**Background**

A university rescue team searches damaged buildings before people may enter. It needs a tracked rescue robot with four flippers and an arm, driven by radio from another room.

**Goals**

- Climb stairs of 35 degrees with nosings 340 mm apart, and cross rubble.
- Reach 0.8 m/s on level floor.
- Work for 0.7 hours on a 24 V supply, with packs that are changed in the field without tools.
- Lift 1 kg at 750 mm from the arm's shoulder, take hold from the front and from above, and grasp things up to 70 mm across.
- Carry the team's laser scanner (76 mm across, four M3 threads on a 60 mm circle) and keep it level while the body leans 15 degrees any way.
- Show the driver the robot's front and its arm from above.

**Constraints**

- At most 60 kg, so that a small crew can lift it.
- With the flippers raised, the tracked body is at most 850 mm long. It must pass a 600 mm gap.
- Dry dust and gravel; no water.
- One stop button cuts every drive. The robot must then stay where it is on the stairs.
- A missed step can drop it onto one flipper, which must not break a drive.
- Two robots a year. Parts and bought-in work should stay under 25,000 euros each.
- The maker is a small university robot workshop. It can't pay for moulds or dies, and one fitter assembles the robot.

## Design

**What the stairs ask**

I size everything at the 60 kg limit. On 35 degrees the weight pulls back with 60 × 9.81 × sin 35 = 338 N. I choose T10 toothed track belts on 50-tooth pulleys, whose pitch radius is 79.6 mm, so each track needs 338 × 0.0796 / 2 = 13.4 Nm before friction.

The belly is the other problem. Two 100 mm tracks in a 420 mm track width would leave 220 mm of belly to hang on a stone. I make the tracks 170 mm wide with 80 mm between them, and put drives and packs inside the track loops and in the narrow channel. The floor clears flat ground by 64 mm. The middle rollers hang 12.5 mm lower than the end ones, so the robot turns on a short patch of belt.

The pulley axes are 570 mm apart and each flipper is 335.5 mm between axes. With all flippers out, the tip axes are 1,241 mm apart, more than three nosing pitches. Front flippers alone would give 906 mm and could not lift the tail. I drive each flipper separately, because a pair on one shaft can't level the body across a slope.

**Two drives on one axis**

The flippers turn about the pulley axes. Each corner therefore has a hollow 7075 stub axle: the pulley runs outside it on two 6908 bearings, and the flipper's steel shaft runs inside it in bronze bushes. That rules out a track motor on the axis. The motor lies inside the loop and drives a 94-tooth ring gear on one pulley through a 47-tooth pinion. A 250 W motor with a 13:1 head gives 10.8 × 2 × 0.96 = 20.7 Nm at the track. Stones will get into the loop, so the gears are walled in, and an acetal ring props the belt's edge beside the case.

For a flipper, a quarter of 60 kg at the tip asks 147 N × 0.3355 m = 49 Nm. I want half as much again for uneven loading, so 75 Nm. The inner plates are only 68 mm apart, and a suitable gearmotor is 132 mm long, so it can't lie across. Two 32 mm motors do fit side by side lengthwise, each turning a 40:1 worm. At 42% efficiency, 6 Nm at the worm gives 100 Nm, and the driver holds it to 75 steadily. Vibration can make a greased worm creep, so each motor has a brake.

A worm with a lead angle of only 4.6 degrees can't be driven back, so a fall onto one flipper would go into its teeth. The bronze wheel therefore sits on a 12 degree cone under a disc spring of 7.2 kN. With friction of 0.1 it slips at 0.1 × 7.2 × (31 / sin 12 + 31) = 130 Nm. The shaft's spline root, counted as a 16.4 mm core round its 10 mm bore, then sees 174 MPa in shear. 42CrMo4 quenched and tempered to a yield of 750 MPa carries 750 / √3 = 433; fatigue at the notched roots is still to be calculated. The encoder reads the shaft, not the worm, so the angle survives a slip.

**The arm**

Taking hold from the front and from above, on a robot that stands crooked, needs six axes. I allow 4 kg of moving arm with its centre 0.45 m out. With 1 kg at the full 846 mm, the shoulder needs 17.7 + 8.3 = 26 Nm, so I take a 40 Nm strain-wave actuator. A crossed roller ring under it carries the tilting moment, and a 15 Nm actuator only turns the base.

The elbow motor sits 85.5 mm back toward the shoulder, which takes its weight off the end and leaves the elbow free to fold. Three steel gears bring its 12 Nm to 20 Nm. With 2 kg of forearm and hand at 0.25 m, the elbow asks 4.9 + 4.6 = 9.5 Nm.

At the wrist the cost aim decides. Three more strain-wave actuators would be dear and heavy, so I use bus servos of 1.5 Nm. Wrist pitch needs 1.9 Nm for the payload and about 0.7 for the hand, too much for a bare servo. A 14:36 spur stage on pitch and on forearm roll gives 3.6 Nm. Hand roll stays direct and holds 1 kg up to 150 mm off its axis.

In the gripper, one worm turns both fingers, so they close together and don't run back. Its thrust goes into two thrust bearings, not into the servo.

**Scanner and mast**

If the body tips nose down by 15 degrees, a fixed scanner 477 mm up looks into the floor 1.8 m ahead. Two small servos level it. A 16 mm tube mast behind it carries the camera about 750 mm above the floor, the radio, and the stop button where a hand reaches it clear of the tracks.

**Making two a year**

Without moulds, shapes must come from sheet, bar or printing. Plates are laser cut: 4 mm 7075 for the inner plates, which carry the axles, and 6061 for the side plates and deck. Trays are bent from 5052, and axles and gear blanks are turned. Pulleys, covers, wrist housings and fingers are printed in PA12 powder, which makes spokes, grooves and pockets in one piece. Printed pulleys don't hold a bearing fit, so turned aluminium cups are bonded in on a mandrel.

The worm gears need their exact centre distance. Their housings are dowelled to the inner plates in holes reamed through both. The price is that plates and housings stay in numbered sets.

**Power, leads and assembly**

Two 22.2 V, 9 Ah packs slide out through the side windows after one plug and one thumb screw. They feed a battery switch, a contactor and a fuse block. The stop button opens the contactor's coil circuit, so cutting the drives' power needs no software. The controller then has the drivers drop the brakes at once. Rolling downstairs, though, the tracks feed the drive bus themselves and could keep the brakes open if the controller hangs, so both track brakes' coils are fed through a relay in the stop button's circuit, which cuts them directly. The battery switch lets no braking energy back into the packs, so a shunt regulator sends it to a resistor on an inner plate.

The arm has one hybrid lead. A coil behind the shoulder pays it out as the base turns, and it leaves the shoulder on the axis, where it only twists.

The fitter builds each inner plate with its axles and electrics, joins the two by cross members, and raises the worms into mesh from below. The mast, pulleys, side plates, tracks and flippers follow, then deck, scanner, mast fittings and arm. The deck lifts 80 mm on looped leads for service.

**Check against the brief**

- Stairs: torque met, 20.7 against 13.4 Nm. Grip and tipping are to be tested, as is crossing rubble.
- Speed: met, 1.0 m/s under light load.
- Running time: to be tested. The packs' 400 Wh allow a mean of 570 W for 0.7 hours.
- Pack change without tools: met only while the flippers stand clear of the side windows. With both packs flat the worms can lock the flippers across them, so a way to free them by hand must be found.
- 1 kg at 750 mm: met on the allowed arm mass, with 26 of 40 Nm at the shoulder; reach is 846 mm. On a 35 degree side slope at full reach, the base would need all of its 15 Nm, so the arm must be weighed and its reach there limited to suit.
- Hold from the front and above: met, as the wrist bends 120 degrees and a level forearm needs 90 to point the hand down. The fully bent wrist clears the forearm housing by only about 1 mm, an estimate to be tested.
- Grasp: opening met, 80 mm between the pads' heels. The widest round things are held by friction at the heels only; to be tested.
- Scanner: met, 20 degrees sideways, 26 nose up and 15 nose down. With the mast 5 mm further forward it would have about 2 degrees less nose down, as each degree moves the scanner's top, 124 mm above the pitch axis, by 124 × sin 1 = 2.2 mm. The mast's foot is therefore 34 mm deep. The mast also hides a strip astern.
- Driver's view: to be tested.
- Mass: not shown. The estimate of 48 kg leaves out the brakes, slip hubs and gear cases, which are drawn and could bring it to about 55. That is within a tenth of the limit, so the model's pieces, screws and leads must be summed before release, and the robot weighed.
- Size: met, 761 mm long and 534 mm wide over the screw heads.
- Dust: the gears of tracks, flippers, elbow and wrist are covered, but the gripper's worm, the windows and the deck are open; to be tested.
- Stop: met in holding torque, as the tracks hold 26 Nm each against 13.4, and flippers, base, shoulder and elbow have brakes. The wrist has none and may sink; this stays open until its servos are shown to hold without current, or get brakes. On the logic supply the blower would run on, so it is fed from behind the contactor. Cutting every drive is still missed: the scanner's head runs on, since the computer's USB socket feeds it. It must be fed from behind the contactor too, through a 5 V converter of its own; a stop then also blinds the scanner. Whether the team's scanner takes its supply apart from its USB data, and where the converter and its lead go, has to be worked out.
- Fall onto a flipper: the drive slips at 130 Nm. Whether the bronze wheel's teeth carry that has to be worked out first; then a drop is to be tested.
- Cost: not costed; parts and bought-in work need pricing against the 25,000 euros. The wrist servos, laser-cut plates and mould-free prints serve it.

The model that follows doesn't have the scanner's new feed yet. I hold back its release until it does.

design.py (build123d, millimetres) builds the pieces and their assembly, and ends with product, the parts list, where each made piece names the folder of its shop programs. Its other words: bodies: what moves as one, the first standing still; joins: how the copies of a body hold; joints: a tree, each at 0 in the pose drawn; couples: gears, screws, belts and cables; cables: drawn only; order: each copy with the way it comes from, and how far; show: about six seconds of the product at work; yearly: how many are made in a year; spec: the ratings, loads, sizes and flows of such a product; drives: what moves each axis; tools: tool points with their payload; tolerances: datums, sizes and fits that matter, by piece. Part 1 of 6:

FILE: design.py
"""Tracked rescue robot with four flippers, a six-axis arm, a levelled laser scanner and a camera mast."""

import math
from collections import defaultdict
from contextlib import contextmanager
from functools import cache, partial

from build123d import *


# ---------------------------------------------------------------- sizes
# The chassis has x forward, y left and z up from the middle of the pulley axes. Each side is laid out
# with X along it, Y up and Z outward; the left side is the right one turned half round.

PRINT_GAP = 0.4  # across a printed hole, for what slides in or is bonded with epoxy
EDGE_BREAK = 0.3  # on the cut edges that a hand meets: milled on the long plates, tumbled on the small pieces

ROLL, PITCH = 10.8, 2
FLIPPER_ANGLES = {"front right": -88, "rear right": -111.4, "front left": -131.5, "rear left": -39.6}
ARM_YAW, UPPER_RISE, ELBOW_BEND, WRIST_BEND, HAND_TURN = 5, 72, 31, 118, 45

# Frame
AXLE_X = 285
CHANNEL, PLATE_T, PLATE_R = 34, 4, 83
INNER_Z, SIDE_Z = CHANNEL + PLATE_T, 204
SIDE_TOP, SIDE_LOW, SIDE_KNEE = 60, -85, 215
WINDOW, WINDOW_Y = (222, 96), -15
ROW_PITCH, ROW_HOLES, ROW_INSET = 15.5, 25, 10
ROW_SCREWS = [k * ROW_PITCH for k in (-11, -4, 4, 11)]
ROW_YS = (SIDE_TOP - ROW_INSET, SIDE_LOW + ROW_INSET)
SPARE_HOLES = [(k * ROW_PITCH, 39.5) for k in (-8, 0, 8)]
SHEET_T, BEND_R = 2.5, 2.5
TRAY_L, TRAY_W, TRAY_H, TRAY_Z = 380, SIDE_Z - INNER_Z, 20, (SIDE_Z + INNER_Z) / 2
TRAY_FLOOR = SIDE_LOW + SHEET_T
CROSS_POSTS = [(-152, -18), (152, -18)]
BAR_W, BAR_H, BAR_Y, BAR_XS, BAR_SCREW = 20, 12, 72, (-305, -205, -70, 70, 205, 305), 6
NOSE_ARC, NOSE_BOSSES = (-52, 60), [(71, 20), (71, -25)]
FLOOR_W, FLOOR_SCREW_XS, KEY_HOLE = 2 * CHANNEL, [k * ROW_PITCH for k in (-10, -6, -1, 10)], 8
RAMP_END_T, RAMP_SEAT_T = 5, 3
LEAD_SLOT, LEAD_SLOT_AT = (50, 44, 10), (101, 8)

# Belts and pulleys, T10
BELT_PITCH, PITCH_RISE, BELT_T, TOOTH_H, CLEAT_H, CLEAT_W = 10, 0.93, 6, 2.5, 11, 12
HUB_TEETH, TIP_TEETH = 50, 27
HUB_R, TIP_R = (n * BELT_PITCH / math.tau - PITCH_RISE for n in (HUB_TEETH, TIP_TEETH))
TRACK_Z, TRACK_W, TRACK_TOOTH_W, TRACK_CLEATS, CLEAT_START, RIB = 125, 170, 96, 38, 395, (8, 6)
ROLLER_R, ROLLER_W, TAKE_UP, ROLLER_DENT = 17, 14, (-2, 6), 0.4
ROLLERS = [(-212, -102.5), (-105, -112), (-45, -115), (45, -115), (105, -112), (212, -102.5)]
BEAM_W, BEAM_RIM, BEAM_SCREWS = 104, 13, [(x, z) for x in (-165, -20, 165) for z in (-10, 30)]
STRIP, STRIP_OFFSET, STRIP_SCREW = (370, 12, 18), 59, 120
ROLLER_SPACER_D, SKID_L, SKID_T, SKID_DROP, SKID_SCREW_XS = 14, 380, 6, 13.6, (-165, 0, 165)
PULLEY_Z, DRUM_Z, NECK_Z, NECK_D = 54, (61, 201), 220, 92
SPIGOT_D, CUP_PROUD, GEAR_PCD, NECK_PCD = 76, 3, 92, 77
SPOKE_EYE_D, SPOKE_EYE_R, SPOKE_EYE_PITCH = 26, 49, 38
STUB_PCD, STUB_END, BUSH_FLANGE, END_PLAY = 56, 221, 1.5, 0.2
BEARINGS = {"6908": (40, 62, 12), "6809": (45, 58, 7), "71903": (17, 30, 7), "6803": (17, 26, 5), "6802": (15, 24, 5)}
OUTER_BEARING_Z, CUP_LIP, CUPS = 204, 1.5, {"6908": (66, 56), "6809": (61, 55)}  # a cup's outside and its lip's bore

# Track drive
TRACK_MODULE, GEAR_TEETH, PINION_TEETH, GEAR_Z, GEAR_W, GEAR_RECESS = 1.5, 94, 47, 49, 12, 5
PINION_Z, PINION_HUB, PINION_L = 40, 8.5, 19
MOTOR_ANGLE, MOTOR_D, MOTOR_L, MOTOR_PCD, MOTOR_PILOT = 170, 52, 131, 40, 24
MOTOR_REACH = TRACK_MODULE * (GEAR_TEETH + PINION_TEETH) / 2 + 0.25  # the last gives the backlash
MOTOR_AT = (AXLE_X + MOTOR_REACH * math.cos(math.radians(MOTOR_ANGLE)), MOTOR_REACH * math.sin(math.radians(MOTOR_ANGLE)))
MOTOR_POSTS, MOTOR_POST_D, MOTOR_POST_L, POST_SPIGOT = [(-46, 8), (-40, -52), (4, -46)], 12, 28, (7, 3.5)
GEAR_CASE_R, PINION_CASE_R, CASE_T, CASE_PCD, CASE_LUG_T, CASE_TOP = 73, 37.8, 1.8, 114, 2.5, SIDE_TOP - SHEET_T - 0.3
PINION_AT = (MOTOR_AT[0] - AXLE_X, MOTOR_AT[1])
CASE_H, CASE_ROOF, DRUM_ROOM = 28, (21.7, 23.2), 80  # the first two are heights from the inner plate
EDGE_GUIDE_T, EDGE_GUIDE_R, EDGE_GUIDE_RIM, STUB_FLANGE_D = 8, HUB_R - 0.5, 15, 70
LABYRINTH_GAP, FELT_T, FELT_SQUEEZE = 0.6, 3, 0.8
SEAL_GROOVE = (2 * (GEAR_CASE_R - LABYRINTH_GAP), 2 * (GEAR_CASE_R + CASE_T + LABYRINTH_GAP))
FELT_Z = INNER_Z + CASE_H - FELT_SQUEEZE

# Flippers
FLIPPER_L, FLIPPER_HUB_R, FLIPPER_TIP_R, FLIPPER_CLEATS = 335.5, 83, 46, 30
FLIPPER_Z, FLIPPER_GAP, FLIPPER_BELT_W, FLIPPER_INNER_T = 219, 42, 40, 3
FLIPPER_FACE = FLIPPER_Z + FLIPPER_GAP
FLIPPER_TAPER = math.degrees(math.asin((HUB_R - TIP_R) / FLIPPER_L))
GUIDE_START, GUIDE_PITCH, GUIDE_T, GUIDE_OVER = 76, 45, 12, 14
HUB_PCD, HUB_BOSS_D, TIP_PCD, TIP_BORE = 52, 34, 36, 24
FLIPPER_RAIL, FLIPPER_WINDOW = 24, (90, 254)
TIP_SHOULDER, TIP_SHOULDER_D, NECK_BUSH_D, NECK_BUSH_L, NECK_FLANGE = 3.5, 48, 98, 9, (104, 2)
TIP_TAKE_UP, FORK_BRIDGE, JACK_SEAT, JACK_L = 2, (-55, -45), -51, 35  # the middle two from the tip's axis
JACK_BLOCK, JACK_X, JACK_SCREW = (BAR_W, BAR_H, 28), -69, 5.5

# Flipper drive
WORM_MODULE, WHEEL_TEETH, WORM_D, WORM_Z, WHEEL_W, WHEEL_RIM_D = 2, 40, 25, 17, 16, 67
SHAFT_D, SHAFT_END_D, SHAFT_FROM, SHAFT_TO = 25, 22, 6.2, 255.5
WHEEL_Z = WORM_Z - WHEEL_W / 2
WAISTS = {"Flipper shaft": [(SHAFT_D / 2, 56), (8.5, 66), (8.5, 189), (SHAFT_D / 2, 199)], "Stub axle": [(20, 36), (17, 44), (17, 158), (20, 166)]}
WHEEL_SEAT, HUB_SEAT = CHANNEL - BUSH_FLANGE - END_PLAY, STUB_END + BUSH_FLANGE + END_PLAY
SPLINE_TEETH, SPLINE_BORE, SPLINE_W, SPLINE_PLAY, SPLINE_PILOT = 6, 18, 5, 0.03, 3  # splines ISO 14, 6 x 18 x 22; the hubs centre on a plain pilot
SPLINE_GAP, SPLINE_FLOOR, SPLINE_FOOT = 4, 8.5, 8.2
SPLINE_RUNS = [(SHAFT_FROM - SPLINE_GAP, WHEEL_SEAT - SPLINE_PILOT + 0.5), (SHAFT_TO + SPLINE_GAP, HUB_SEAT + SPLINE_PILOT - 0.5)]
CONE_D, CONE_ANGLE, CONE_L, CONE_WEAR, SLIP_THREAD, SLIP_FLATS, SLIP_HOLES = 64, 12, 10, 0.5, (30, 1.5), 26, (10, 44)
PRESSURE_RING, SLIP_NUT = (66, 2), (45, 7)
DISC_SPRING, DISC_SPRING_H = (63, 31, 2.5), 2.95  # DIN 2093 B 63: 4.25 high when free, 7.2 kN as fitted
BLOCK, MOTOR_BLOCK_Z, BLOCK_SCREW, FLIPPER_MOTOR_PCD, FLIPPER_MOTOR_PILOT, FLIPPER_MOTOR_L = (2 * CHANNEL, 40, 12), -93, 16, 26, 19, 132
INNER_WALL, OUTER_WALL, HOUSING_FLOOR, SEAT_RELIEF, SHIM_T = (-42, -30), (30, 40), 4, 25, 0.2
WORM_CAP_T, WORM_CAP_SCREWS = 6, [(0, -13), (0, 13)]
COUPLING, COUPLING_Z, COUPLING_BORES, COUPLING_GRIP, SMALL_KEY = (30, 33), -77, (8, 10), 12, 3
ENCODER_HOLES, ENCODER_Z, MAGNET_RING_D, WHEEL_HOOD_R = [(-7, -7), (7, 7)], 2.3, 12, 44.5

# Behind the side windows
PACK, PACK_AT, PACK_Z, PACK_KEY_AT, PACK_LAMPS = (92, 44, 150), (-55, -39), 46, (-19, 2), [(2 + 9.5 * k, 2) for k in range(4)]
PACK_PLAY, SLEEVE_T, SLEEVE_FOOT, SLEEVE_FOOT_ZS, THUMB_SCREW_AT, FOOT_T = 0.4, 2, 63, (110, 186), (52, -13), 3.5
STACK_Z, STACK_SCREW, STACK_BOSS, STACK_PITCH = 165, 26, 6, 15
PLUG, PLUG_AT, PLUG_RISE, HOLDER_SCREW = (10.5, 21, 40), (48, 166), 28, 19  # the section of an XT90 pair

# Electrics inside
DRIVER, DRIVER_AT, DRIVER_EAR = (95, 55, 60), (58, 72), (54, 12)
COMPUTER, COMPUTER_Y, VESA = (115, 110, 36), -5, 75
USB_HUB, BATTERY_SWITCH, CONTACTOR = (96, 24, 16), (56, 30, 32), (44, 30, 36)
SHUNT, RESISTOR, RESISTOR_AT, RESISTOR_SCREW, RESISTOR_FOOT_T = (94, 30, 22), (46, 57, 25), (190, 16), 28.5, 4.5
BOARD, BOARD_AT, BOARD_HOLES, BOARD_T = (100, 50), (-140, 18), (90, 40), 1.6
BRAKE_RELAY, BRAKE_RELAY_AT = (20, 10, 12), (-20, 10)
BOARD_PLUGS = {name: (12 * k - 30, -16) for k, name in enumerate(("radio", "controller", "stop", "coil", "supply"), 1)}

# Deck
DECK_Z, DECK_T, DECK_X, DECK_W, STANDOFF_Y = 108, 4, (-280, 340), 100, 26
DECK_TOP = DECK_Z + DECK_T
DECK_SLOTS = [(-22, 0), (160, 0)]
FUSE_BLOCK, FUSE_LID, FUSE_X, FUSE_LID_Y, FUSE_FOOT_T, MAIN_SWITCH_AT = (40, 66, 26), (38, 44, 46), -140, 10, 10, (-103, 14)
JUNCTION, JUNCTION_AT, JUNCTION_SCREW, JUNCTION_SLOT = (30, 22, 16), (-90, -14), 19, (27, 14, 2)
WING_T, WING_SCREWS = 3, [(-45, -41), (0, -41), (45, -41)]
SHELF_RISE, SHELF_T, SHELF_POSTS = 8, 3, [(x, y) for x in (-105, 120) for y in (-38, 38)]
CONTROLLER_AT, CONTROLLER_SCREWS = (48, -5), [(-38, -23), (38, 23)]
BLOWER_AT, BLOWER_R, BLOWER_T, BLOWER_EARS, BLOWER_FEET = (33, -110), 41, 25, [(-29, 36), (33, -33)], [(-22, 14), (22, 14)]
IMU_AT, LEAD_POST_AT, DEPTH_CAMERA_AT, DRIVE_CAMERA_X = (-165, -30), (108, 22), (331, 30), 329
BLOWER_FOOT_T, LEAD_POST_FOOT_T, LEAD_EYE_Z = 6, 8, 22
IMU_SCREW, DEPTH_SCREWS, CAMERA_SCREW = 22, (-65, 5), 8

# Tower and mast
TOWER_X, POST_OFFSET, POST_D, TOWER_H, PLATFORM, TOWER_SCREW = -238, -10, 38, 72, (84, 7), 24
PITCH_AXIS_Z, ROLL_AXIS_Z, SCANNER_RISE, SCANNER_PCD, LEAD_HOLE = 27, 56, 50, 60, 22
MAST_X, MAST_D, MAST_WALL, MAST_FROM, MAST_TO = -332, 16, 2, BAR_Y - BAR_H / 2, 600
MAST_FOOT, MAST_SCREW, MAST_BOLT_Z, TOWER_SPIGOT_D = (2 * (BAR_XS[0] - BAR_W / 2 - MAST_X), 44, 20), 16, 14, 31.5
GIMBAL_PITCH, GIMBAL_ROLL = (-15, 26), (-20, 20)  # aft, the mast leaves the scanner 15 degrees
RADIO, RADIO_CLAMP_Z, RADIO_AT, RADIO_TILT, RADIO_SCREW = (66, 100, 20), 352, (66, 40), 48, 17
STOP_AT, STOP_PAD_T, PANEL_HOLE = (0, 56, 20), 5, 16.3  # beside the radio
HOOD_AT, HOOD_TILT, SENSOR_AT, SENSOR_SCREW = (54, 12), 25, (5, 24), 19

# Arm
ARM_X, SHOULDER_Z, UPPER_L, FORE_L = 256, 72, 382, 266
RING_H, RING_PCDS, RING_SINK, TURNTABLE_H, BASE, FOOT_SCREWS = 12, (28, 57), 3.3, 5, (100, 68, 8), (-41, -12, 12, 41)
SHOULDER_R, CRADLE_R, CRADLE_T, CRADLE_PCD, CRADLE_ANGLES, OUTPUT_PCD = 46, 51, 10, 84, (150, 180, 215, 305, 335), 44
SHOULDER_CAP_T, ARM_PLUGS = 8, {"Bus plug": ((-4, -23), (18, 6)), "Power plug": ((-6, -33), (12, 6))}
SOCKET_BOX, SOCKET_BOX_AT = (26, 11, 16), (-41, -40, -8)  # low on the shoulder actuator, under the arm's sweep
TUBE, TUBE_WALL, TUBE_R, TUBE_U = (40, 50), 4, 4.5, (56, 269)
CHEEK_Z = TUBE[1] / 2
DRIVE_CHEEK_T, CHEEK_T, SHOULDER_CHEEK_R, ELBOW_CHEEK_R = 5, 6, 44, 26
SHOULDER_SCREWS = [(u, v) for u in (68, 112) for v in (-11, 11)]
ELBOW_SCREWS = [(u, v) for u in (223, 259) for v in (-11, 11)]
LOWER_SLEEVE, UPPER_SLEEVE, ARM_BOX_U, ARM_BOX_SCREW = (58, 126), (211, 270), 169, 25
ELBOW_MODULE, ELBOW_TEETH, ELBOW_PINION_TEETH, ELBOW_GEAR_W, ELBOW_PCD, ELBOW_MOTOR_PCD = 1.5, 32, 18, 10, 30, 35
IDLER_U = UPPER_L - ELBOW_MODULE * ELBOW_TEETH
ELBOW_MOTOR_U = IDLER_U - ELBOW_MODULE * (ELBOW_TEETH + ELBOW_PINION_TEETH) / 2
ELBOW_CAP_D, DRUM_V, DRUM_EARS, DRUM_SCREWS = 42, -48, [(-21, -20), (21, -20)], [(-8, -48), (8, -48)]
COVER_T, COVER_LID, COVER_SCREW_US, ELBOW_GEAR_HUB = 1.8, (-14, -12.9), (290, 360), (42, 2)
CLIP_AT, CLIP_SCREW, CLIP_H, SPARE_SCREW_AT = (338, -18), 7, 7, (380, 21)
SPARE_CHEEK_HOLES = (23, (155, 180))  # their distance from the elbow's axis, and their angles
FORE_D, FORE_WALL, FORE_U, FORE_HUB_R, PLUG_END, PLUG_SCREWS = 25, 2, (26, 166), 24, 56, (36, 48)
PLUG_D, ELBOW_BORE = FORE_D - 2 * FORE_WALL - 0.2, 17
TIE_US, TIED_LEADS = (64, 106, 133), [(15.1, 0, 2.6), (13.4, -4.5, 1.6)]  # each lead: out from the axis, across, radius
COLLAR_U, HOUSING_U, COLLAR_SCREW, WRIST_DISC_T = (147, 165), (165, 213), 17.5, 7
WRIST_RING, RING_HOLDER, RING_SCREWS, BOND_GAP = (20, 31, 5), (50, 8), (16, 37), 0.04
SERVOS = {"Servo": dict(back=12, front=30, w=28, h=36, horn=20, rise=3, pcd=14, m=3, holes=(-2, 22)),
          "Small servo": dict(back=10, front=24, w=20, h=28, horn=14, rise=2.5, pcd=10, m=2, holes=(2, 11))}
SERVO, SMALL_SERVO = SERVOS.values()
FORK_U, FORK_W, FORK_PLAY = HOUSING_U[1] + SERVO["rise"] + WRIST_DISC_T, 28, 0.5
SERVO_SPLINE, SERVO_SPLINE_L = (25, 5.9, 5.3), 4.5  # the standard servo spline H25T
WRIST_MODULE, WRIST_TEETH, WRIST_PINION_TEETH, WRIST_GEAR_W, WRIST_GEAR_L, WRIST_GEAR_PLAY = 0.8, 36, 14, 6, 11, 0.5
WRIST_BUSH, WRIST_BUSH_FLANGE, TRUNNION_L, ROLL_LID_T, PITCH_COVER_T = (20, 21, 3), (26, 0.5), 4.6, 1.5, 2.5
ROLL_END, ROLL_OFFSET = (46, 53, 7), -8.5
WRIST_CENTRES, WRIST_STAGE = WRIST_MODULE * (WRIST_TEETH + WRIST_PINION_TEETH) / 2, WRIST_GEAR_PLAY + WRIST_GEAR_L
WRIST_GEAR_ROOM, WRIST_PINION_ROOM = (WRIST_MODULE * (n + 2) + 1.2 for n in (WRIST_TEETH, WRIST_PINION_TEETH))
FORK_GAP, SMALL_GAP = WRIST_STAGE + SERVO["h"] + PRINT_GAP + TRUNNION_L, SMALL_SERVO["h"] + SMALL_SERVO["rise"] + FORK_PLAY
ROLL_SERVO_U, PITCH_SERVO_Z = HOUSING_U[1] + SERVO["rise"] - WRIST_STAGE, WRIST_STAGE - FORK_GAP / 2
WRIST_CHEEK_Z = FORK_GAP / 2 - WRIST_BUSH_FLANGE[1] - 0.1
WRIST_PLATE_T = 4
HAND_SERVO_H = SERVO["w"] / 2 + WRIST_PLATE_T + SERVO["h"]

# Gripper, measured from the hand's flange
HAND_DISC_T, PALM_PLATE_Z, PALM_Z, PALM_FLOOR, PIVOT_Z = 10, 21, 31, 51, 68
GRIP_MOTOR_GAP = 1.2  # under the servo, which hangs from the palm; neck, plate and palm may take up 0.9 of it
GRIP_MOTOR_Z = HAND_DISC_T + GRIP_MOTOR_GAP + SERVO["h"]
PALM_SCREWS, HAND_CAMERA_Y, GRIP_MOTOR_SCREWS = [(x, y) for x in (-19, 19) for y in (-9, 9)], 34, (22, 16)
GRIP_MODULE, FINGER_TEETH, GRIP_WORM_D, FINGER_WHEEL_W, GRIP_WORM_Z = 1, 40, 12, 8, (-20, 11)
GRIP_SOCKET_L, GRIP_SOCKET_PLAY = 5, 0.05
GRIP_WORM_CHAMFER = 2.3  # to below the root, so that the thread runs out blunt at both ends
THRUST_BEARING, FOOT_BEARING, FOOT_BEARING_Z, THRUST_SHIM_T = (4, 10, 4), (8, 16, 5), PALM_FLOOR - 1, 0.3
BRIDGE_Z = PIVOT_Z + GRIP_WORM_Z[1] + THRUST_BEARING[2] + THRUST_SHIM_T
FINGER_PHASE = 90 / FINGER_TEETH  # a quarter tooth: one wheel is turned over, and both mesh with the worm
FINGER_W, PALM_W, FINGER_DOWEL, THRUST_PIN_Z, FINGER_RANGE, PALM_SINK = 24, 35, 12, BRIDGE_Z + 4.5, (-15, 23), 5
BRIDGE_W = FINGER_W + 0.4
FINGER_PAD = [(5, 73), (5, 65), (1.3, 57)]  # tip, bottom and heel of a shallow V, which stands square to a 30 mm bar

THREAD_PITCH = {2: 0.4, 2.5: 0.45, 3: 0.5, 4: 0.7, 5: 0.8, 6: 1, 8: 1.25}
CLEARANCE = {2: 2.4, 2.5: 2.9, 3: 3.4, 4: 4.5, 5: 5.5, 6: 6.6, 8: 9}
PILOT_D, CLINCH_D, DRILL_POINT = 2.3, 5.4, 0.3
INSERTS = {3: (4, 6), 5: (6, 8)}
SHAFT_FIT, SLIP_FIT, SEAT_FIT, WORM_SEAT_FIT = 0.01, -0.02, -0.01, 0.01  # ball bearings: k6 shafts that turn, g6 axles that stand, K7 seats, H7 for rings that shims push
X, Y, Z = Vector(1, 0, 0), Vector(0, 1, 0), Vector(0, 0, 1)
ON, UNDER = (Align.CENTER, Align.CENTER, Align.MIN), (Align.CENTER, Align.CENTER, Align.MAX)
CUT = Mode.SUBTRACT


# ---------------------------------------------------------------- geometry
def polar(r, angle, centre=(0, 0)):
    return centre[0] + r * math.cos(math.radians(angle)), centre[1] + r * math.sin(math.radians(angle))


def circle_of(count, pcd, start=0, centre=(0, 0)):
    return [polar(pcd / 2, start + 360 * k / count, centre) for k in range(count)]


def grid(dx, dy, centre=(0, 0)):
    return [(centre[0] + i * dx / 2, centre[1] + j * dy / 2) for i in (-1, 1) for j in (-1, 1)]


def moved(points, by):
    return [(x + by[0], y + by[1]) for x, y in points]


def level(points, z):
    return [(x, y, z) for x, y in points]


def facing(at, z, x=None):
    return Location(Plane(at, x_dir=x, z_dir=z))


def runs(wheels):
    """For wheels (x, y, r) in anticlockwise order: each wheel, and the outward angles at which a band meets and leaves it."""
    out = [math.degrees(math.atan2(b[1] - a[1], b[0] - a[0]) - math.acos((a[2] - b[2]) / math.dist(a[:2], b[:2]))) for a, b in zip(wheels, wheels[1:] + wheels[:1])]
    return [(wheel, out[k - 1], out[k - 1] + (out[k] - out[k - 1]) % 360) for k, wheel in enumerate(wheels)]


def band(wheels, offset=0):
    """The face inside a taut band round the wheels."""
    arcs = [[polar(w[2] + offset, angle, w) for angle in (a, (a + b) / 2, b)] for w, a, b in runs(wheels)]
    with BuildSketch() as sketch:
        with BuildLine():
            for arc, following in zip(arcs, arcs[1:] + arcs[:1]):
                ThreePointArc(*arc)
                Line(arc[2], following[0])
        make_face()
    return sketch.sketch


def stations(wheels, count, first=0):
    """Evenly spaced places on a belt's inner face, from the middle of the first wheel on: point, outward angle, distance to the nearest wrap."""
    legs, wraps = [], runs(wheels)
    for (w, a, b), (following, _, _) in zip(wraps, wraps[1:] + wraps[:1]):
        legs.append((math.radians(b - a) * (w[2] + PITCH_RISE), w, a, b))
        legs.append((math.dist(polar(w[2], b, w), polar(following[2], b, following)), w, b, b))
    total, found = sum(leg[0] for leg in legs), []
    count = count or round(total / BELT_PITCH)
    for k in range(count):
        s = (legs[0][0] / 2 + first + k * total / count) % total
        for length, w, a, b in legs:
            if s <= length:
                angle = a + (b - a) * s / length
                found.append((polar(s * (a == b), b + 90, polar(w[2], angle, w)), angle, min(s, length - s) * (a == b)))
                break
            s -= length
    return found


def involute(module, teeth, backlash, helix=0, shift=0):
    """The face of a gear, 20 degrees, with a tooth on +X. shift: how far the cutter stands back; the tips follow by half a module at most."""
    slant = math.cos(math.radians(helix))
    r, pressure = module * teeth / slant / 2, math.atan(math.tan(math.radians(20)) / slant)
    base, tip, root = r * math.cos(pressure), r + module + min(shift, module / 2), r - 1.25 * module + shift
    foot = base if base > root + module / 10 else root

    def half(radius):
        there = math.acos(min(base / radius, 1))
        return math.degrees(math.pi / teeth / 2 - backlash / r / 2 + (1 + shift / r) * math.tan(pressure) - pressure - math.tan(there) + there)

    with BuildSketch() as sketch:
        with BuildLine():
            for k in range(teeth):
                a = 360 * k / teeth
                for side in (-1, 1):
                    ThreePointArc(*[polar(q, a + side * half(q)) for q in (foot, (foot + tip) / 2, tip)])
                    if foot > root:
                        Line(polar(foot, a + side * half(foot)), polar(root, a + side * half(foot)))
                Line(polar(tip, a - half(tip)), polar(tip, a + half(tip)))
                Line(polar(root, a + half(foot)), polar(root, a + 360 / teeth - half(foot)))
        make_face()
    return sketch.face()


def meshed(angle, teeth, other_teeth, toward):
    """The angle of a gear that meshes with one at `angle`, and lies from it in the direction `toward`."""
    return toward + 180 + (180 + (toward - angle) * teeth) / other_teeth


def t10_wheel(teeth):
    """The face of a T10 pulley."""
    r = teeth * BELT_PITCH / math.tau - PITCH_RISE
    groove = [(r, -3), (r - TOOTH_H - 0.1, -1.9), (r - TOOTH_H - 0.1, 1.9), (r, 3)]
    corners = [[polar(q, 360 * k / teeth + math.degrees(t / q)) for q, t in groove] for k in range(teeth)]
    with BuildSketch() as sketch:
        with BuildLine():
            for these, following in zip(corners, corners[1:] + corners[:1]):
                Polyline(*these)
                RadiusArc(these[-1], following[0], -r)
        make_face()
    return sketch.sketch


class Worm:
    """A single-start right-hand worm and its wheel."""

    def __init__(self, module, d, teeth, backlash):
        self.module, self.d, self.teeth, self.backlash = module, d, teeth, backlash
        self.helix = round(math.degrees(math.asin(module / d)), 2)
        self.wheel_d = module * teeth / math.cos(math.radians(self.helix))
        self.lead = round(math.pi * self.wheel_d / teeth, 3)
        self.root_w = round(self.lead / 2 - 2.5 * module * math.tan(math.radians(20)), 2)
        self.centres = round((d + self.wheel_d) / 2, 1)

    def grooves(self, reach):
        """One solid a turn; the groove's middle crosses +X at z = 0."""
        root, top = self.d / 2 - 1.25 * self.module, self.d / 2 + 1.1 * self.module
        low, high = self.root_w / 2, self.root_w / 2 + (top - root) * math.tan(math.radians(20))
        section = Face(Wire.make_polygon([(root, 0, -low), (top, 0, -high), (top, 0, high), (root, 0, low)]))
        turn = Solid.sweep(section, Wire([Edge.make_helix(self.lead, self.lead, self.d / 2)]), is_frenet=True)
        turns = math.ceil(reach / self.lead + 0.5)
        return [Pos(0, 0, k * self.lead) * turn for k in range(-turns, turns)]

    def wheel_faces(self, width):
        """Both faces and the middle of a throated wheel, whose teeth rise round the worm."""
        twist = math.degrees(2 * math.tan(math.radians(self.helix)) / self.wheel_d)
        worm_tip = self.d / 2 + self.module
        return [Pos(0, 0, width / 2 + z) * Rot(0, 0, twist * z) * involute(self.module, self.teeth, self.backlash, self.helix, 0.9 * (worm_tip - math.sqrt(worm_tip ** 2 - z ** 2)))
                for z in (-width / 2, 0, width / 2)]


FLIPPER_WORM = Worm(WORM_MODULE, WORM_D, WHEEL_TEETH, 0.3)
GRIP_WORM = Worm(GRIP_MODULE, GRIP_WORM_D, FINGER_TEETH, 0.15)
TRACK_WHEELS = [(AXLE_X, 0, HUB_R), (-AXLE_X, 0, HUB_R), *[(x, y, ROLLER_R - ROLLER_DENT) for x, y in ROLLERS]]
FLIPPER_WHEELS = [(FLIPPER_L, 0, TIP_R), (0, 0, HUB_R)]
GUIDE_INSET = HUB_R - TOOTH_H - 0.3 - GUIDE_T / 2
GUIDE_SCREWS = [[polar(GUIDE_START + k * GUIDE_PITCH, -side * FLIPPER_TAPER, polar(GUIDE_INSET, side * (90 - FLIPPER_TAPER))) for k in range(5)] for side in (1, -1)]
WALL_XS, MOTOR_BLOCK_X = (sum(OUTER_WALL) / 2, sum(INNER_WALL) / 2), MOTOR_BLOCK_Z + BLOCK[2] / 2
WORM_LINES = [(side * WORM_Z, 0) for side in (-1, 1)]
WORM_BEARING_ZS = (INNER_WALL[1] - BEARINGS["71903"][2], OUTER_WALL[1] - SHIM_T - BEARINGS["71903"][2])
WORM_END = COUPLING_Z + COUPLING[1] - COUPLING_GRIP
COUPLING_SET_SCREWS = (COUPLING_GRIP / 2, COUPLING[1] - COUPLING_GRIP / 2)


def roller_height(x):
    """Of the line through the rollers' axes."""
    (x0, y0), (x1, y1) = next(two for two in zip(ROLLERS, ROLLERS[1:]) if two[1][0] >= x)
    return round(y0 + (y1 - y0) * (x - x0) / (x1 - x0), 1)


SKID_SCREWS = [(x, roller_height(x) - SKID_DROP / 2) for x in SKID_SCREW_XS]
SENSOR_MOUNT = Pos(SENSOR_AT[0], 0, SENSOR_AT[1])
HOOD = Pos(HOOD_AT[0], 0, HOOD_AT[1]) * Rot(0, HOOD_TILT, 0)
RADIO_MOUNT = Pos(RADIO_AT[0], 0, RADIO_AT[1]) * Rot(0, -RADIO_TILT, 0)


# ---------------------------------------------------------------- holes
def drilled(d, points, along, depth):
    return dict(points=points, along=along, d=d, depth=depth)


def reamed(d, points, along, depth):
    return dict(drilled(d, points, along, depth), reamed=True)


def blind_reamed(d, points, along, depth):
    return dict(reamed(d, points, along, depth), core_depth=depth + 1, core=round(d - 0.2, 1))


def clear(m, points, along, depth):
    return drilled(CLEARANCE[m], points, along, depth)


def sunk(m, points, along, depth, extra=0):
    return dict(clear(m, points, along, depth), countersink=round(2.24 * m + extra, 2))


def tapped(m, points, along, depth, blind=False):
    return dict(drilled(m, points, along, depth), tap=m, core=m - THREAD_PITCH[m], core_depth=round(depth + 2 * THREAD_PITCH[m], 1) if blind else 0)


def drill(*holes):
    """Cuts the holes in the part that is being built."""
    for hole in holes:
        r, mouths = hole["d"] / 2, [facing(point, -hole["along"]) for point in hole["points"]]
        with Locations(*mouths):
            Cylinder(r, hole["depth"], align=UNDER, mode=CUT)
            if "countersink" in hole:
                Cone(r, hole["countersink"] / 2, hole["countersink"] / 2 - r, align=UNDER, mode=CUT)
        if hole.get("core_depth"):
            core = hole["core"] / 2
            with Locations(*[mouth * Pos(0, 0, -hole["core_depth"]) for mouth in mouths]):
                Cylinder(core, hole["core_depth"], align=ON, mode=CUT)
                Cone(0, core, 2 * core * DRILL_POINT, align=UNDER, mode=CUT)


def tray_seats(inside, outside=()):
    """Holes for clinch nuts: those of both flanges, and those inside and outside the web. Each starts on its nut's face."""
    rows = [drilled(CLINCH_D, [(x, side * (TRAY_W / 2 - SHEET_T), ROW_INSET) for x in ROW_SCREWS], side * Y, SHEET_T) for side in (-1, 1)]
    return rows + [drilled(CLINCH_D, level(inside, SHEET_T), -Z, SHEET_T)] + [drilled(CLINCH_D, level(outside, 0), Z, SHEET_T)] * bool(outside)


def insert_seats(m, points, along, depth=None):
    d, length = INSERTS[m]
    return drilled(d, points, along, depth or length + 3)


def side_taps(ys, zs):
    """Holes in both ends of a block that lies between the inner plates."""
    return [tapped(4, [(side * CHANNEL, y, z) for y in ys for z in zs], -side * X, 7.2, blind=True) for side in (-1, 1)]


def floor_tap(z):
    return tapped(4, [(0, -BLOCK[1] / 2, z)], Y, 9.2, blind=True)


def on_plate(xs, ys):
    """Where places on both worm drives fall on an inner plate."""
    return [(end * (AXLE_X + x), y - FLIPPER_WORM.centres) for end in (-1, 1) for x in xs for y in ys]


def servo_threads(s):
    return [tapped(3, [(x, side * s["w"] / 2, -s["h"] / 2) for x in s["holes"]], -side * Y, 7) for side in (-1, 1)] + [tapped(4, [(0, 0, -s["h"])], Z, 6)]


BAR_SCREWS = [(x + dx, BAR_Y) for x in BAR_XS for dx in (-BAR_SCREW, BAR_SCREW)]
FUSE_BAR_SCREWS = {side: [(way * FUSE_X + dx, BAR_Y) for dx in (-BAR_SCREW, BAR_SCREW)] for side, way in (("right", 1), ("left", -1))}
BLOCK_SCREWS = on_plate(WALL_XS, [-BLOCK_SCREW]) + on_plate([MOTOR_BLOCK_X], [-BLOCK_SCREW, BLOCK_SCREW])
HOUSING_DOWELS = on_plate(WALL_XS, [BLOCK_SCREW])
FLOOR_SCREWS = [(x, ROW_YS[1]) for x in FLOOR_SCREW_XS]
RAMP_SCREWS, RAMP_TOP = [(AXLE_X + x, 0) for x in (WALL_XS[1], MOTOR_BLOCK_X)], -FLIPPER_WORM.centres - BLOCK[1] / 2
CASE_SCREWS = circle_of(3, CASE_PCD)
JACK_SCREWS = [(-JACK_SCREW, 0), (JACK_SCREW, 0)]
OUTER_TIP_SCREWS, INNER_TIP_SCREWS, HUB_DOWELS = circle_of(6, TIP_PCD, 30), circle_of(3, TIP_PCD), circle_of(2, HUB_PCD, 30)
ROWS = [(x, y) for y in ROW_YS for x in ROW_SCREWS]
NOSE_SCREWS = [(end * x, y) for end in (-1, 1) for x, y in (polar(r, a, (AXLE_X, 0)) for r, a in NOSE_BOSSES)]
SLEEVE_SCREWS = [(PACK_AT[0] + end * SLEEVE_FOOT, z) for end in (-1, 1) for z in SLEEVE_FOOT_ZS]
DRIVER_EARS = [(DRIVER_AT[0] + end * DRIVER_EAR[0], DRIVER_AT[1] - DRIVER_EAR[1]) for end in (-1, 1)]
HOLDER_SCREWS = [(PLUG_AT[0], PLUG_AT[1] + end * HOLDER_SCREW) for end in (-1, 1)]
STACK_SCREWS = [(x, PACK[1] / 2 + PACK_PLAY + SLEEVE_T + STACK_BOSS, STACK_Z - PACK_Z) for x in (-STACK_SCREW, STACK_SCREW)]
RESISTOR_SCREWS, JUNCTION_SCREWS, CLIP_SCREWS = ([(-x, 0), (x, 0)] for x in (RESISTOR_SCREW, JUNCTION_SCREW, CLIP_SCREW))
FUSE_SCREWS = [(0, -STANDOFF_Y), (0, STANDOFF_Y)]
STRIP_SCREWS = [(x, TRACK_Z + side * STRIP_OFFSET) for side in (-1, 1) for x in (-STRIP_SCREW, STRIP_SCREW)]
STANDOFFS = [(x, y) for x in BAR_XS[1:] for y in (-STANDOFF_Y, STANDOFF_Y)]
TOWER_POSTS = grid(2 * TOWER_SCREW, 2 * TOWER_SCREW, (TOWER_X, 0))
LEAD_POST_SCREWS = [(-9, -6), (-9, 6)]
BASE_SCREWS = [p for p in circle_of(6, RING_PCDS[0], 30) if p[1] > -RING_PCDS[0] / 3]
ELBOW_MOTOR_SCREWS = circle_of(3, ELBOW_MOTOR_PCD, 60)
CRADLE_SCREWS = [polar(CRADLE_PCD / 2, a) for a in CRADLE_ANGLES]
CRADLE_Z, CRADLE_FOOT = CHEEK_Z - 2 - CRADLE_T, RING_H + TURNTABLE_H + BASE[2] - SHOULDER_Z
ARM_BOX_SCREWS = (ARM_BOX_U - ARM_BOX_SCREW, ARM_BOX_U + ARM_BOX_SCREW)
CAP_SCREWS = circle_of(2, 72, 150)
HAND_CAMERA_SCREWS = [(x, HAND_CAMERA_Y) for x in (-CAMERA_SCREW, CAMERA_SCREW)]
GUIDE_L = 4 * GUIDE_PITCH + 2 * GUIDE_OVER
COLLAR_MIDDLE = sum(COLLAR_U) / 2
ELBOW_GEAR_L = ELBOW_GEAR_HUB[1] + ELBOW_GEAR_W
ELBOW_CHEEK_HOLES = [sunk(4, level(ELBOW_SCREWS, CHEEK_T), -Z, CHEEK_T), reamed(8, [(IDLER_U, 0, CHEEK_T)], -Z, CHEEK_T)]

HOLES = {
    "Inner plate": [sunk(4, level(sum(FUSE_BAR_SCREWS.values(), BAR_SCREWS + BLOCK_SCREWS), PLATE_T), -Z, PLATE_T), sunk(4, level(ROWS, 0), Z, PLATE_T),
                    tapped(4, level(moved(RESISTOR_SCREWS, RESISTOR_AT), 0), Z, PLATE_T),
                    tapped(3, level(grid(*BOARD_HOLES, BOARD_AT) + moved(CASE_SCREWS, (AXLE_X, 0)), 0), Z, PLATE_T),
                    reamed(4.02, level(HOUSING_DOWELS, 0), Z, PLATE_T), reamed(POST_SPIGOT[0], level(moved(MOTOR_POSTS, MOTOR_AT), 0), Z, PLATE_T)],
    "Top tray": tray_seats([(x, z - TRAY_Z) for x, z in STRIP_SCREWS]),
    "Bottom tray": [*tray_seats([(x, TRAY_Z - TRACK_Z - z) for x, z in BEAM_SCREWS], [(x, TRAY_Z - z) for x, z in SLEEVE_SCREWS + DRIVER_EARS + HOLDER_SCREWS]),
                    *[drilled(d, [(x, side * TRAY_W / 2, ROW_INSET) for x in FLOOR_SCREW_XS], -side * Y, SHEET_T) for d, side in ((CLEARANCE[4], 1), (KEY_HOLE, -1))]],
    "Floor plate": [drilled(CLINCH_D, [(-side * x, side * (FLOOR_W / 2 - SHEET_T), ROW_INSET) for x in FLOOR_SCREW_XS], side * Y, SHEET_T) for side in (-1, 1)],
    "Cross member": [*[tapped(4, [(x, side * CHANNEL, 0) for x in (-BAR_SCREW, BAR_SCREW)], -side * Y, 9, blind=True) for side in (-1, 1)],
                     tapped(4, [(0, y, BAR_H / 2) for y in (-STANDOFF_Y, -8, 8, STANDOFF_Y)], -Z, BAR_H),
                     tapped(5, [(BAR_W / 2, y, 0) for y in (-MAST_SCREW, MAST_SCREW)], -X, BAR_W)],
    "Slide strip": [sunk(4, [(x, 0, STRIP[2] / 2) for x in (-STRIP_SCREW, STRIP_SCREW)], -Z, STRIP[2], extra=1)],
    "Stub axle": [tapped(5, level(circle_of(6, STUB_PCD), PLATE_T), Z, 8)],
    "Edge guide": [clear(3, level(CASE_SCREWS, EDGE_GUIDE_T), -Z, EDGE_GUIDE_T), drilled(6.5, level([polar(*boss) for boss in NOSE_BOSSES], EDGE_GUIDE_T), -Z, EDGE_GUIDE_T)],
    "Track gear": [clear(5, level(circle_of(4, GEAR_PCD, 45), GEAR_W), -Z, GEAR_W - GEAR_RECESS), drilled(18, level(circle_of(8, 102, 22.5), GEAR_W), -Z, GEAR_W - GEAR_RECESS)],
    "Track pinion": [tapped(4, [(0, 13, 4)], -Y, 8), drilled(16, level(circle_of(6, 43), PINION_L), -Z, PINION_L - PINION_HUB)],
    "Motor plate": [sunk(4, level(circle_of(4, MOTOR_PCD, 45), 0), Z, PLATE_T), reamed(MOTOR_PILOT, [(0, 0, 0)], Z, PLATE_T), reamed(POST_SPIGOT[0], level(MOTOR_POSTS, 0), Z, PLATE_T)],
    "Worm housing": [*side_taps([-BLOCK_SCREW], WALL_XS), floor_tap(WALL_XS[1]), tapped(5, level(WORM_CAP_SCREWS, OUTER_WALL[1]), -Z, OUTER_WALL[1] - OUTER_WALL[0]),
                     *[blind_reamed(3.98, [(side * CHANNEL, BLOCK_SCREW, z) for z in WALL_XS], -side * X, 8) for side in (-1, 1)]],
    "Worm cap": [sunk(5, level(WORM_CAP_SCREWS, WORM_CAP_T), -Z, WORM_CAP_T)],
    "Motor block": [*side_taps([-BLOCK_SCREW, BLOCK_SCREW], [BLOCK[2] / 2]), floor_tap(BLOCK[2] / 2),
                    clear(3, [p for line in WORM_LINES for p in level(circle_of(4, FLIPPER_MOTOR_PCD, 45, line), BLOCK[2])], -Z, BLOCK[2])],
    "Flipper outer plate": [sunk(4, level(circle_of(6, HUB_PCD), PLATE_T), -Z, PLATE_T), reamed(6.02, level(HUB_DOWELS, PLATE_T), -Z, PLATE_T)],
    "Flipper hub": [tapped(4, level(circle_of(6, HUB_PCD), FLIPPER_FACE - HUB_SEAT), -Z, 8), reamed(5.98, level(HUB_DOWELS, FLIPPER_FACE - HUB_SEAT), -Z, 8)],
    "Slip hub": [drilled(10, level(circle_of(*SLIP_HOLES, 90), CONE_L), -Z, CONE_L)],
    "Flipper guide": [tapped(4, [(k * GUIDE_PITCH, 0, FLIPPER_GAP / 2) for k in range(-2, 3)], -Z, 13, blind=True),
                      tapped(4, [(k * GUIDE_PITCH, 0, -FLIPPER_GAP / 2) for k in (-2, 2)], Z, 14, blind=True),
                      drilled(25, [((k + 0.5) * GUIDE_PITCH, GUIDE_T / 2, 0) for k in range(-2, 2)], -Y, GUIDE_T)],
    "Jack block": [tapped(5, [(-JACK_BLOCK[0] / 2, 0, FLIPPER_GAP / 2)], X, JACK_BLOCK[0]), tapped(4, level(JACK_SCREWS, 0), Z, 10.2, blind=True)],
    "Tip axle": [tapped(3, level(OUTER_TIP_SCREWS, FLIPPER_GAP), -Z, 7, blind=True), tapped(3, level(INNER_TIP_SCREWS, 0), Z, 8, blind=True)],
    "Deck": [tapped(3, level(TOWER_POSTS + SHELF_POSTS, DECK_T), -Z, DECK_T), tapped(4, level(WING_SCREWS, DECK_T), -Z, DECK_T),
             sunk(3, [(DRIVE_CAMERA_X, y, DECK_T) for y in (-CAMERA_SCREW, CAMERA_SCREW)], -Z, DECK_T)],
    "Wing": [tapped(3, level(moved(BLOWER_FEET, BLOWER_AT), WING_T), -Z, WING_T)],
    "Shelf": [tapped(3, level(moved(CONTROLLER_SCREWS, CONTROLLER_AT) + moved(LEAD_POST_SCREWS, LEAD_POST_AT) + moved(JUNCTION_SCREWS, JUNCTION_AT), SHELF_T), -Z, SHELF_T)],
    "Mast foot": [reamed(MAST_D + 0.1, [(0, 0, MAST_FOOT[2] / 2)], -Z, MAST_FOOT[2]), clear(4, [(0, -MAST_FOOT[1] / 2, MAST_BOLT_Z - MAST_FOOT[2] / 2)], Y, MAST_FOOT[1]),
                  clear(5, [(-MAST_FOOT[0] / 2, y, (BAR_H - MAST_FOOT[2]) / 2) for y in (-MAST_SCREW, MAST_SCREW)], X, MAST_FOOT[0])],
    "Mast": [drilled(4.1, [(0, -MAST_D / 2, MAST_BOLT_Z)], Y, MAST_D)],
    "Turntable": [clear(3, level(circle_of(6, RING_PCDS[0], 30), RING_H + TURNTABLE_H), -Z, TURNTABLE_H)],
    "Arm base": [sunk(3, level(BASE_SCREWS, BASE[2]), -Z, BASE[2]), reamed(20, [(0, 0, BASE[2])], -Z, BASE[2]),
                 sunk(5, [(x, -CRADLE_Z - CRADLE_T / 2, 0) for x in FOOT_SCREWS], Z, BASE[2])],
    "Shoulder cradle": [sunk(4, level(CRADLE_SCREWS, CRADLE_T), -Z, CRADLE_T),
                        tapped(5, [(x, CRADLE_FOOT, CRADLE_T / 2) for x in FOOT_SCREWS], Y, 9.3, blind=True)],
    "Drive cheek": [sunk(4, level(circle_of(6, OUTPUT_PCD) + SHOULDER_SCREWS, DRIVE_CHEEK_T), -Z, DRIVE_CHEEK_T), tapped(3, level(CAP_SCREWS, DRIVE_CHEEK_T), -Z, DRIVE_CHEEK_T)],
    "Idle cheek": [sunk(4, level(SHOULDER_SCREWS, CHEEK_T), -Z, CHEEK_T)],
    "Upper arm tube": [*[tapped(4, level(SHOULDER_SCREWS + ELBOW_SCREWS, side * CHEEK_Z), -side * Z, TUBE_WALL) for side in (-1, 1)],
                       tapped(3, [(u, 0, CHEEK_Z) for u in ARM_BOX_SCREWS], -Z, TUBE_WALL),
                       tapped(3, [(u, -TUBE[0] / 2, 0) for u in ARM_BOX_SCREWS], Y, TUBE_WALL),
                       tapped(3, [(u, TUBE[0] / 2, 0) for u in (*ARM_BOX_SCREWS, sum(LOWER_SLEEVE) / 2, sum(UPPER_SLEEVE) / 2)], -Y, TUBE_WALL)],
    "Port cheek": [*ELBOW_CHEEK_HOLES, clear(3, level(moved(CLIP_SCREWS, CLIP_AT), CHEEK_T), -Z, CHEEK_T),
                   tapped(3, level([SPARE_SCREW_AT, *[polar(SPARE_CHEEK_HOLES[0], a, (UPPER_L, 0)) for a in SPARE_CHEEK_HOLES[1]]], CHEEK_T), -Z, CHEEK_T)],
    "Motor cheek": [*ELBOW_CHEEK_HOLES, sunk(4, level(moved(ELBOW_MOTOR_SCREWS, (ELBOW_MOTOR_U, 0)), 0), Z, CHEEK_T),
                    tapped(3, [(ELBOW_MOTOR_U + u, -v, 0) for u, v in DRUM_EARS], Z, CHEEK_T),
                    *[tapped(3, [(u, side * ELBOW_CHEEK_R, CHEEK_T / 2) for u in COVER_SCREW_US], -side * Y, 7.2, blind=True) for side in (-1, 1)]],
    "Elbow gear": [sunk(4, level(circle_of(4, ELBOW_PCD, 45), ELBOW_GEAR_L), -Z, ELBOW_GEAR_L)],
    "Elbow pinion": [tapped(4, [(0, -10, 16)], Y, 6)],
    "Forearm hub": [tapped(4, level(circle_of(4, ELBOW_PCD, 45), -FORE_D / 2), Z, 10, blind=True), tapped(4, [(-FORE_HUB_R, 0, 0)], X, 17),
                    tapped(4, [(u, FORE_D / 2 - FORE_WALL, 0) for u in PLUG_SCREWS], -Y, FORE_D - 2 * FORE_WALL)],
    "Forearm tube": [*[clear(4, [(u, side * FORE_D / 2, 0) for u in PLUG_SCREWS], -side * Y, 2 * FORE_WALL) for side in (-1, 1)],
                     drilled(4.1, [(COLLAR_MIDDLE, 0, FORE_D / 2)], -Z, FORE_D)],
    "Wrist disc": [clear(3, level(circle_of(4, SERVO["pcd"], 45), WRIST_DISC_T), -Z, WRIST_DISC_T)],
    "Wrist gear": [tapped(3, level(circle_of(4, SERVO["pcd"], 45), WRIST_GEAR_L), -Z, WRIST_GEAR_L)],
    "Wrist trunnion": [tapped(3, level(circle_of(4, SERVO["pcd"], 45), TRUNNION_L), -Z, TRUNNION_L)],
    "Wrist body": [reamed(WRIST_BUSH[1], [(0, 0, WRIST_CHEEK_Z)], -Z, 2 * WRIST_CHEEK_Z)],

    "Ring holder": [sunk(3, level(grid(*RING_SCREWS), RING_HOLDER[1]), -Z, RING_HOLDER[1])],
    "Wrist fork": [reamed(6, [(0, -FORK_GAP / 2 - SHEET_T, FORE_L - FORK_U)], Y, SHEET_T), sunk(3, level(circle_of(4, SERVO["pcd"], 45), SHEET_T), -Z, SHEET_T)],
    "Hand disc": [sunk(3, level(circle_of(4, SERVO["pcd"], 45), HAND_DISC_T), -Z, HAND_DISC_T), tapped(3, level(PALM_SCREWS, HAND_DISC_T), -Z, HAND_DISC_T - WRIST_RING[2])],
    "Palm plate": [clear(3, level(PALM_SCREWS + HAND_CAMERA_SCREWS, PALM_Z - PALM_PLATE_Z), -Z, PALM_Z - PALM_PLATE_Z)],
    "Palm": [reamed(5, [(0, -PALM_W / 2, THRUST_PIN_Z)], Y, PALM_W)],
    "Thrust bridge": [reamed(5, [(0, -BRIDGE_W / 2, 0)], Y, BRIDGE_W)],
}

# Tapped holes of the bought units
THREADS = {
    "Track motor": [tapped(4, level(circle_of(4, MOTOR_PCD, 45), 0), -Z, 10)],
    "Flipper motor": [tapped(3, level(circle_of(4, FLIPPER_MOTOR_PCD, 45), 0), -Z, 6)],
    "Elbow motor": [tapped(4, level(ELBOW_MOTOR_SCREWS, 0), -Z, 8)],
    "Grip motor": [tapped(2, level(grid(*GRIP_MOTOR_SCREWS), 0), -Z, 5)],
    "Base actuator": [tapped(3, level(circle_of(6, RING_PCDS[1]), 0), -Z, 9)],
    "Roller ring inner": [tapped(3, level(circle_of(6, RING_PCDS[0], 30), RING_H), -Z, RING_H)],
    "Shoulder actuator": [tapped(4, level(CRADLE_SCREWS, CRADLE_Z), -Z, 12)],
    "Shoulder output": [tapped(4, level(circle_of(6, OUTPUT_PCD), CHEEK_Z), -Z, 8)],
    **{name: servo_threads(s) for name, s in SERVOS.items()},
    **{f"{name} horn": [tapped(s["m"], level(circle_of(4, s["pcd"], 45), s["rise"]), -Z, s["rise"] + 5)] for name, s in SERVOS.items()},
    "Worm coupling": [tapped(4, [(-COUPLING[0] / 2, 0, z) for z in COUPLING_SET_SCREWS], X, COUPLING[0] / 2 - 3)],
    **dict.fromkeys(("USB hub", "Shunt regulator"), [tapped(4, [(x, 0, 0) for x in (-VESA / 2, VESA / 2)], Z, 8)]),
    "Computer": [tapped(4, level(grid(VESA, VESA), 0), Z, 8)],
    "Camera": [tapped(3, [(0, y, 0) for y in (-CAMERA_SCREW, CAMERA_SCREW)], -Z, 7), tapped(3, [(-11, y, -13) for y in (-CAMERA_SCREW, CAMERA_SCREW)], X, 6)],
    "Depth camera": [tapped(3, [(0, y, 0) for y in DEPTH_SCREWS], Z, 7)],
    "Inertial unit": [tapped(3, [(x, 0, 0) for x in (-IMU_SCREW, IMU_SCREW)], Z, 7)],
    "Scanner": [tapped(3, level(circle_of(4, SCANNER_PCD, 45), 0), Z, 6)],
    "Radio": [tapped(3, [(-15, y, 0) for y in (-RADIO_SCREW, RADIO_SCREW)], -Z, 7)],
}


# ---------------------------------------------------------------- sockets
def socket(at, way, along=Z, length=9, depth=3):
    """A keyed socket for one plug: its mouth, the way in, and the way and size of its length."""
    return dict(at=at, way=way, along=along, length=length, depth=depth)


def terminal(at, way):
    """A screw terminal for one heavy core."""
    return socket(at, way, None, depth=6)


def socket_row(names, middle, step, way, along=Z, length=9):
    return {name: socket(tuple(Vector(middle) + step * (k - (len(names) - 1) / 2)), way, along, length) for k, name in enumerate(names)}


PAIR_SOCKET = 13
SOCKETS = {
    "Track motor": {"lead": socket((-22, 0, 7 - MOTOR_L), X, Y, 12)},
    "Flipper motor": {"lead": socket((0, 15, 12 - FLIPPER_MOTOR_L), -Y)},
    "Elbow motor": {"lead": socket((-18, 0, -94), X)},
    "Grip motor": {"bus": socket((0, -SERVO["back"], 4.3 - SERVO["h"]), Y, X)},
    "Base actuator": {name: socket((*polar(33, angle), -19), -Vector(*polar(1, angle))) for name, angle in (("supply", 168), ("CAN", 192))},
    "Shoulder actuator": {"in": socket(SOCKET_BOX_AT, X), "out": socket((0, 0, -CHEEK_Z - BEARINGS["6802"][2]), Z, X)},
    "Servo": socket_row(("front 1", "front 2"), (SERVO["front"], 0, -24), -10 * Y, -X) | socket_row(("back 1", "back 2"), (-SERVO["back"], 0, -24), -10 * Y, X),
    "Small servo": {"in": socket((SMALL_SERVO["front"], 0, -18), -X), "out": socket((17, -SMALL_SERVO["w"] / 2, -22), Y)},
    "Battery pack": {"lead": socket((PACK[0] / 2, 10, PACK[2] - 12), -X, Z, PAIR_SOCKET)},
    "Pack plug": {"pack": socket((0, 0, PLUG[2]), -Z, Y, PAIR_SOCKET), "robot": socket((0, 0, 0), Z, Y, PAIR_SOCKET)},
    "Track driver": socket_row(("supply", "motor"), (14, -DRIVER[1] / 2, 46), 36 * X, Y, X, PAIR_SOCKET) | socket_row(("CAN out", "CAN in"), (-28, -DRIVER[1] / 2, 46), 12 * X, Y),
    "Flipper driver": socket_row(("motor", "supply"), (33, 0, 10), 20 * Y, -X, Y) | socket_row(("CAN out", "CAN in"), (-33, 0, 10), 22 * Y, X, Y),
    "Battery switch": socket_row(("right pack", "left pack"), (0, 0, BATTERY_SWITCH[2]), 28 * X, -Z, Y, PAIR_SOCKET) | socket_row(("switch", "logic"), (-13, -BATTERY_SWITCH[1] / 2, 20), 12 * X, Y)
                      | {"return": terminal((14, -BATTERY_SWITCH[1] / 2, 20), Y), "drives": terminal((BATTERY_SWITCH[0] / 2, 0, 20), -X)},
    "Contactor": socket_row(("coil", "contact"), (CONTACTOR[0] / 2, 0, 29), 12 * Y, -X) | {"in": terminal((-CONTACTOR[0] / 2, 0, 20), X), "out": terminal((-13, -CONTACTOR[1] / 2, 28), Y)},
    "Fuse block": socket_row(("arm", "gimbal", "base"), (FUSE_BLOCK[0] / 2, 7.5, 19), 15 * Y, -X, Y)
                  | socket_row(("board", "front right", "rear right", "right track"), (FUSE_BLOCK[0] / 2, 0, 7), 15 * Y, -X, Y, 11)
                  | socket_row(("logic", "computer", "shunt"), (-FUSE_BLOCK[0] / 2, 7.5, 19), 15 * Y, X, Y)
                  | socket_row(("bond", "front left", "rear left", "left track"), (-FUSE_BLOCK[0] / 2, 0, 7), 15 * Y, X, Y, 11)
                  | {name: terminal((end * FUSE_BLOCK[0] / 2, -22.5, 18), -end * X) for name, end in (("return", -1), ("drives", 1))},
    "Shunt regulator": socket_row(("resistor", "bus"), (0, -SHUNT[1] / 2, 11), 50 * X, Y),
    "Brake resistor": {"lead": socket((-RESISTOR[0] / 2, 14, 17), X)},
    "Computer": socket_row(("network", "scanner", "controller", "hub", "depth camera"), (0, -COMPUTER[1] / 2, 18), 20 * X, Y) | {"supply": socket((-COMPUTER[0] / 2, 0, 18), X)},
    "Power board": {name: socket((*at, BOARD_T), -Z, depth=0) for name, at in BOARD_PLUGS.items()},
    "USB hub": socket_row(("drive camera", "computer", "hand camera", "inertial unit", "mast camera", "gas sensor"), (0, -USB_HUB[1] / 2, 8), 14 * X, Y, X),
    "Controller": socket_row(("USB", "rear right", "contactor", "gimbal supply", "gimbal", "rear left"), (-33, 0, 7), 8 * Y, X)
                  | socket_row(("right CAN", "front right", "base CAN", "front left", "board"), (33, -4, 7), 8 * Y, -X) | socket_row(("arm CAN", "left CAN"), (-14, 27, 7), 14 * X, -Y, X)
                  | {"blower": socket((-14, -27, 7), Y, X)},
    "Arm junction": socket_row(("supply", "CAN", "USB"), (0, 0, 0), 8 * X, Z, Y) | {"arm": socket((0, JUNCTION[1] / 2, 7), -Y, X)},
    "Arm driver": socket_row(("A1", "A2", "A3", "A4"), (0, 20, 11), 14 * X, -Y) | socket_row(("B1", "B2", "B3", "B4"), (0, -20, 11), 14 * X, Y),
    "Camera": {"USB": socket((-4, 13, -13), -Y)},
    "Depth camera": {"USB": socket((-9, 66, 8), X, Y)},
    "Inertial unit": {"USB": socket((29, 0, 9), -X, Y)},
    "Scanner": {"USB": socket((38, 0, 8), -X, Y)},
    "Radio": socket_row(("supply", "network"), (-15, 0, 0), 68 * Y, -Z, X),
    "Gas and sound sensor": {"USB": socket((0, 12, 12), -Y)},
    "Stop button": {"lead": socket((0, 0, -30), Z, X)},
    "Main switch": {"lead": socket((0, 0, -18), Z, X)},
}
SERVO_LEAD_X = SMALL_GAP / 2 - SMALL_SERVO["rise"] + SOCKETS["Small servo"]["in"]["at"][2]


def cut_sockets(name):
    """Cuts a unit's sockets and terminals in the part that is being built."""
    for s in SOCKETS.get(name, {}).values():
        with Locations(facing(s["at"], -s["way"], s["along"])):
            if s["along"] is None:
                Cylinder(s["length"] / 2, s["depth"], align=UNDER, mode=CUT)
            else:
                Box(s["length"], s["length"] / 2 + 0.5, s["depth"], align=UNDER, mode=CUT)
                Box(3, s["length"] / 2 + 2, s["depth"], align=UNDER, mode=CUT)


# ---------------------------------------------------------------- turned sections
# Rows are (diameter, up to z); "start" is the first z, "edge" the chamfer, "crest" a larger one on the widest row.
def bearing_cup(number):
    (_, seat, width), (outside, lip) = BEARINGS[number], CUPS[number]
    return dict(outside=[(outside, width + CUP_LIP)], inside=[(seat + SEAT_FIT, width), (lip, width + CUP_LIP)], edge=0.3)


TIP_SPAN = FLIPPER_GAP - 2 * (TIP_SHOULDER + BEARINGS["6809"][2])
STUB_L, HUB_L, CLIP_Z = STUB_END - CHANNEL, FLIPPER_FACE - HUB_SEAT, OUTER_BEARING_Z + 12 - CHANNEL
SLIP_HUB_L, WHEEL_CONE_L = WHEEL_SEAT - WHEEL_Z, CONE_L + CONE_WEAR
RING_JOURNAL = [(WRIST_RING[0] - BOND_GAP, WRIST_RING[2]), (24, WRIST_RING[2] + 0.6)]
TURNED = {
    "Stub axle": dict(outside=[(36, PLATE_T), (STUB_FLANGE_D, 12), (46, PULLEY_Z - CHANNEL), (40 + SLIP_FIT, CLIP_Z), (37.5, CLIP_Z + 1.85), (40 + SLIP_FIT, STUB_L)], inside=[(28, 21), (26, STUB_L - 21), (28, STUB_L)]),
    "Flipper shaft": dict(start=SHAFT_FROM, outside=[(21.98, WHEEL_Z - 1.3), (21, WHEEL_Z), (21.98, WHEEL_SEAT), (SHAFT_D - 0.06, HUB_SEAT), (21.98, SHAFT_TO)], edge=0.4),
    "Flipper hub": dict(outside=[(36, HUB_L - 8), (64, HUB_L), (HUB_BOSS_D, HUB_L + PLATE_T)], inside=[(SHAFT_END_D, SPLINE_PILOT), (SPLINE_BORE, HUB_L - 5), (29, HUB_L + PLATE_T)]),
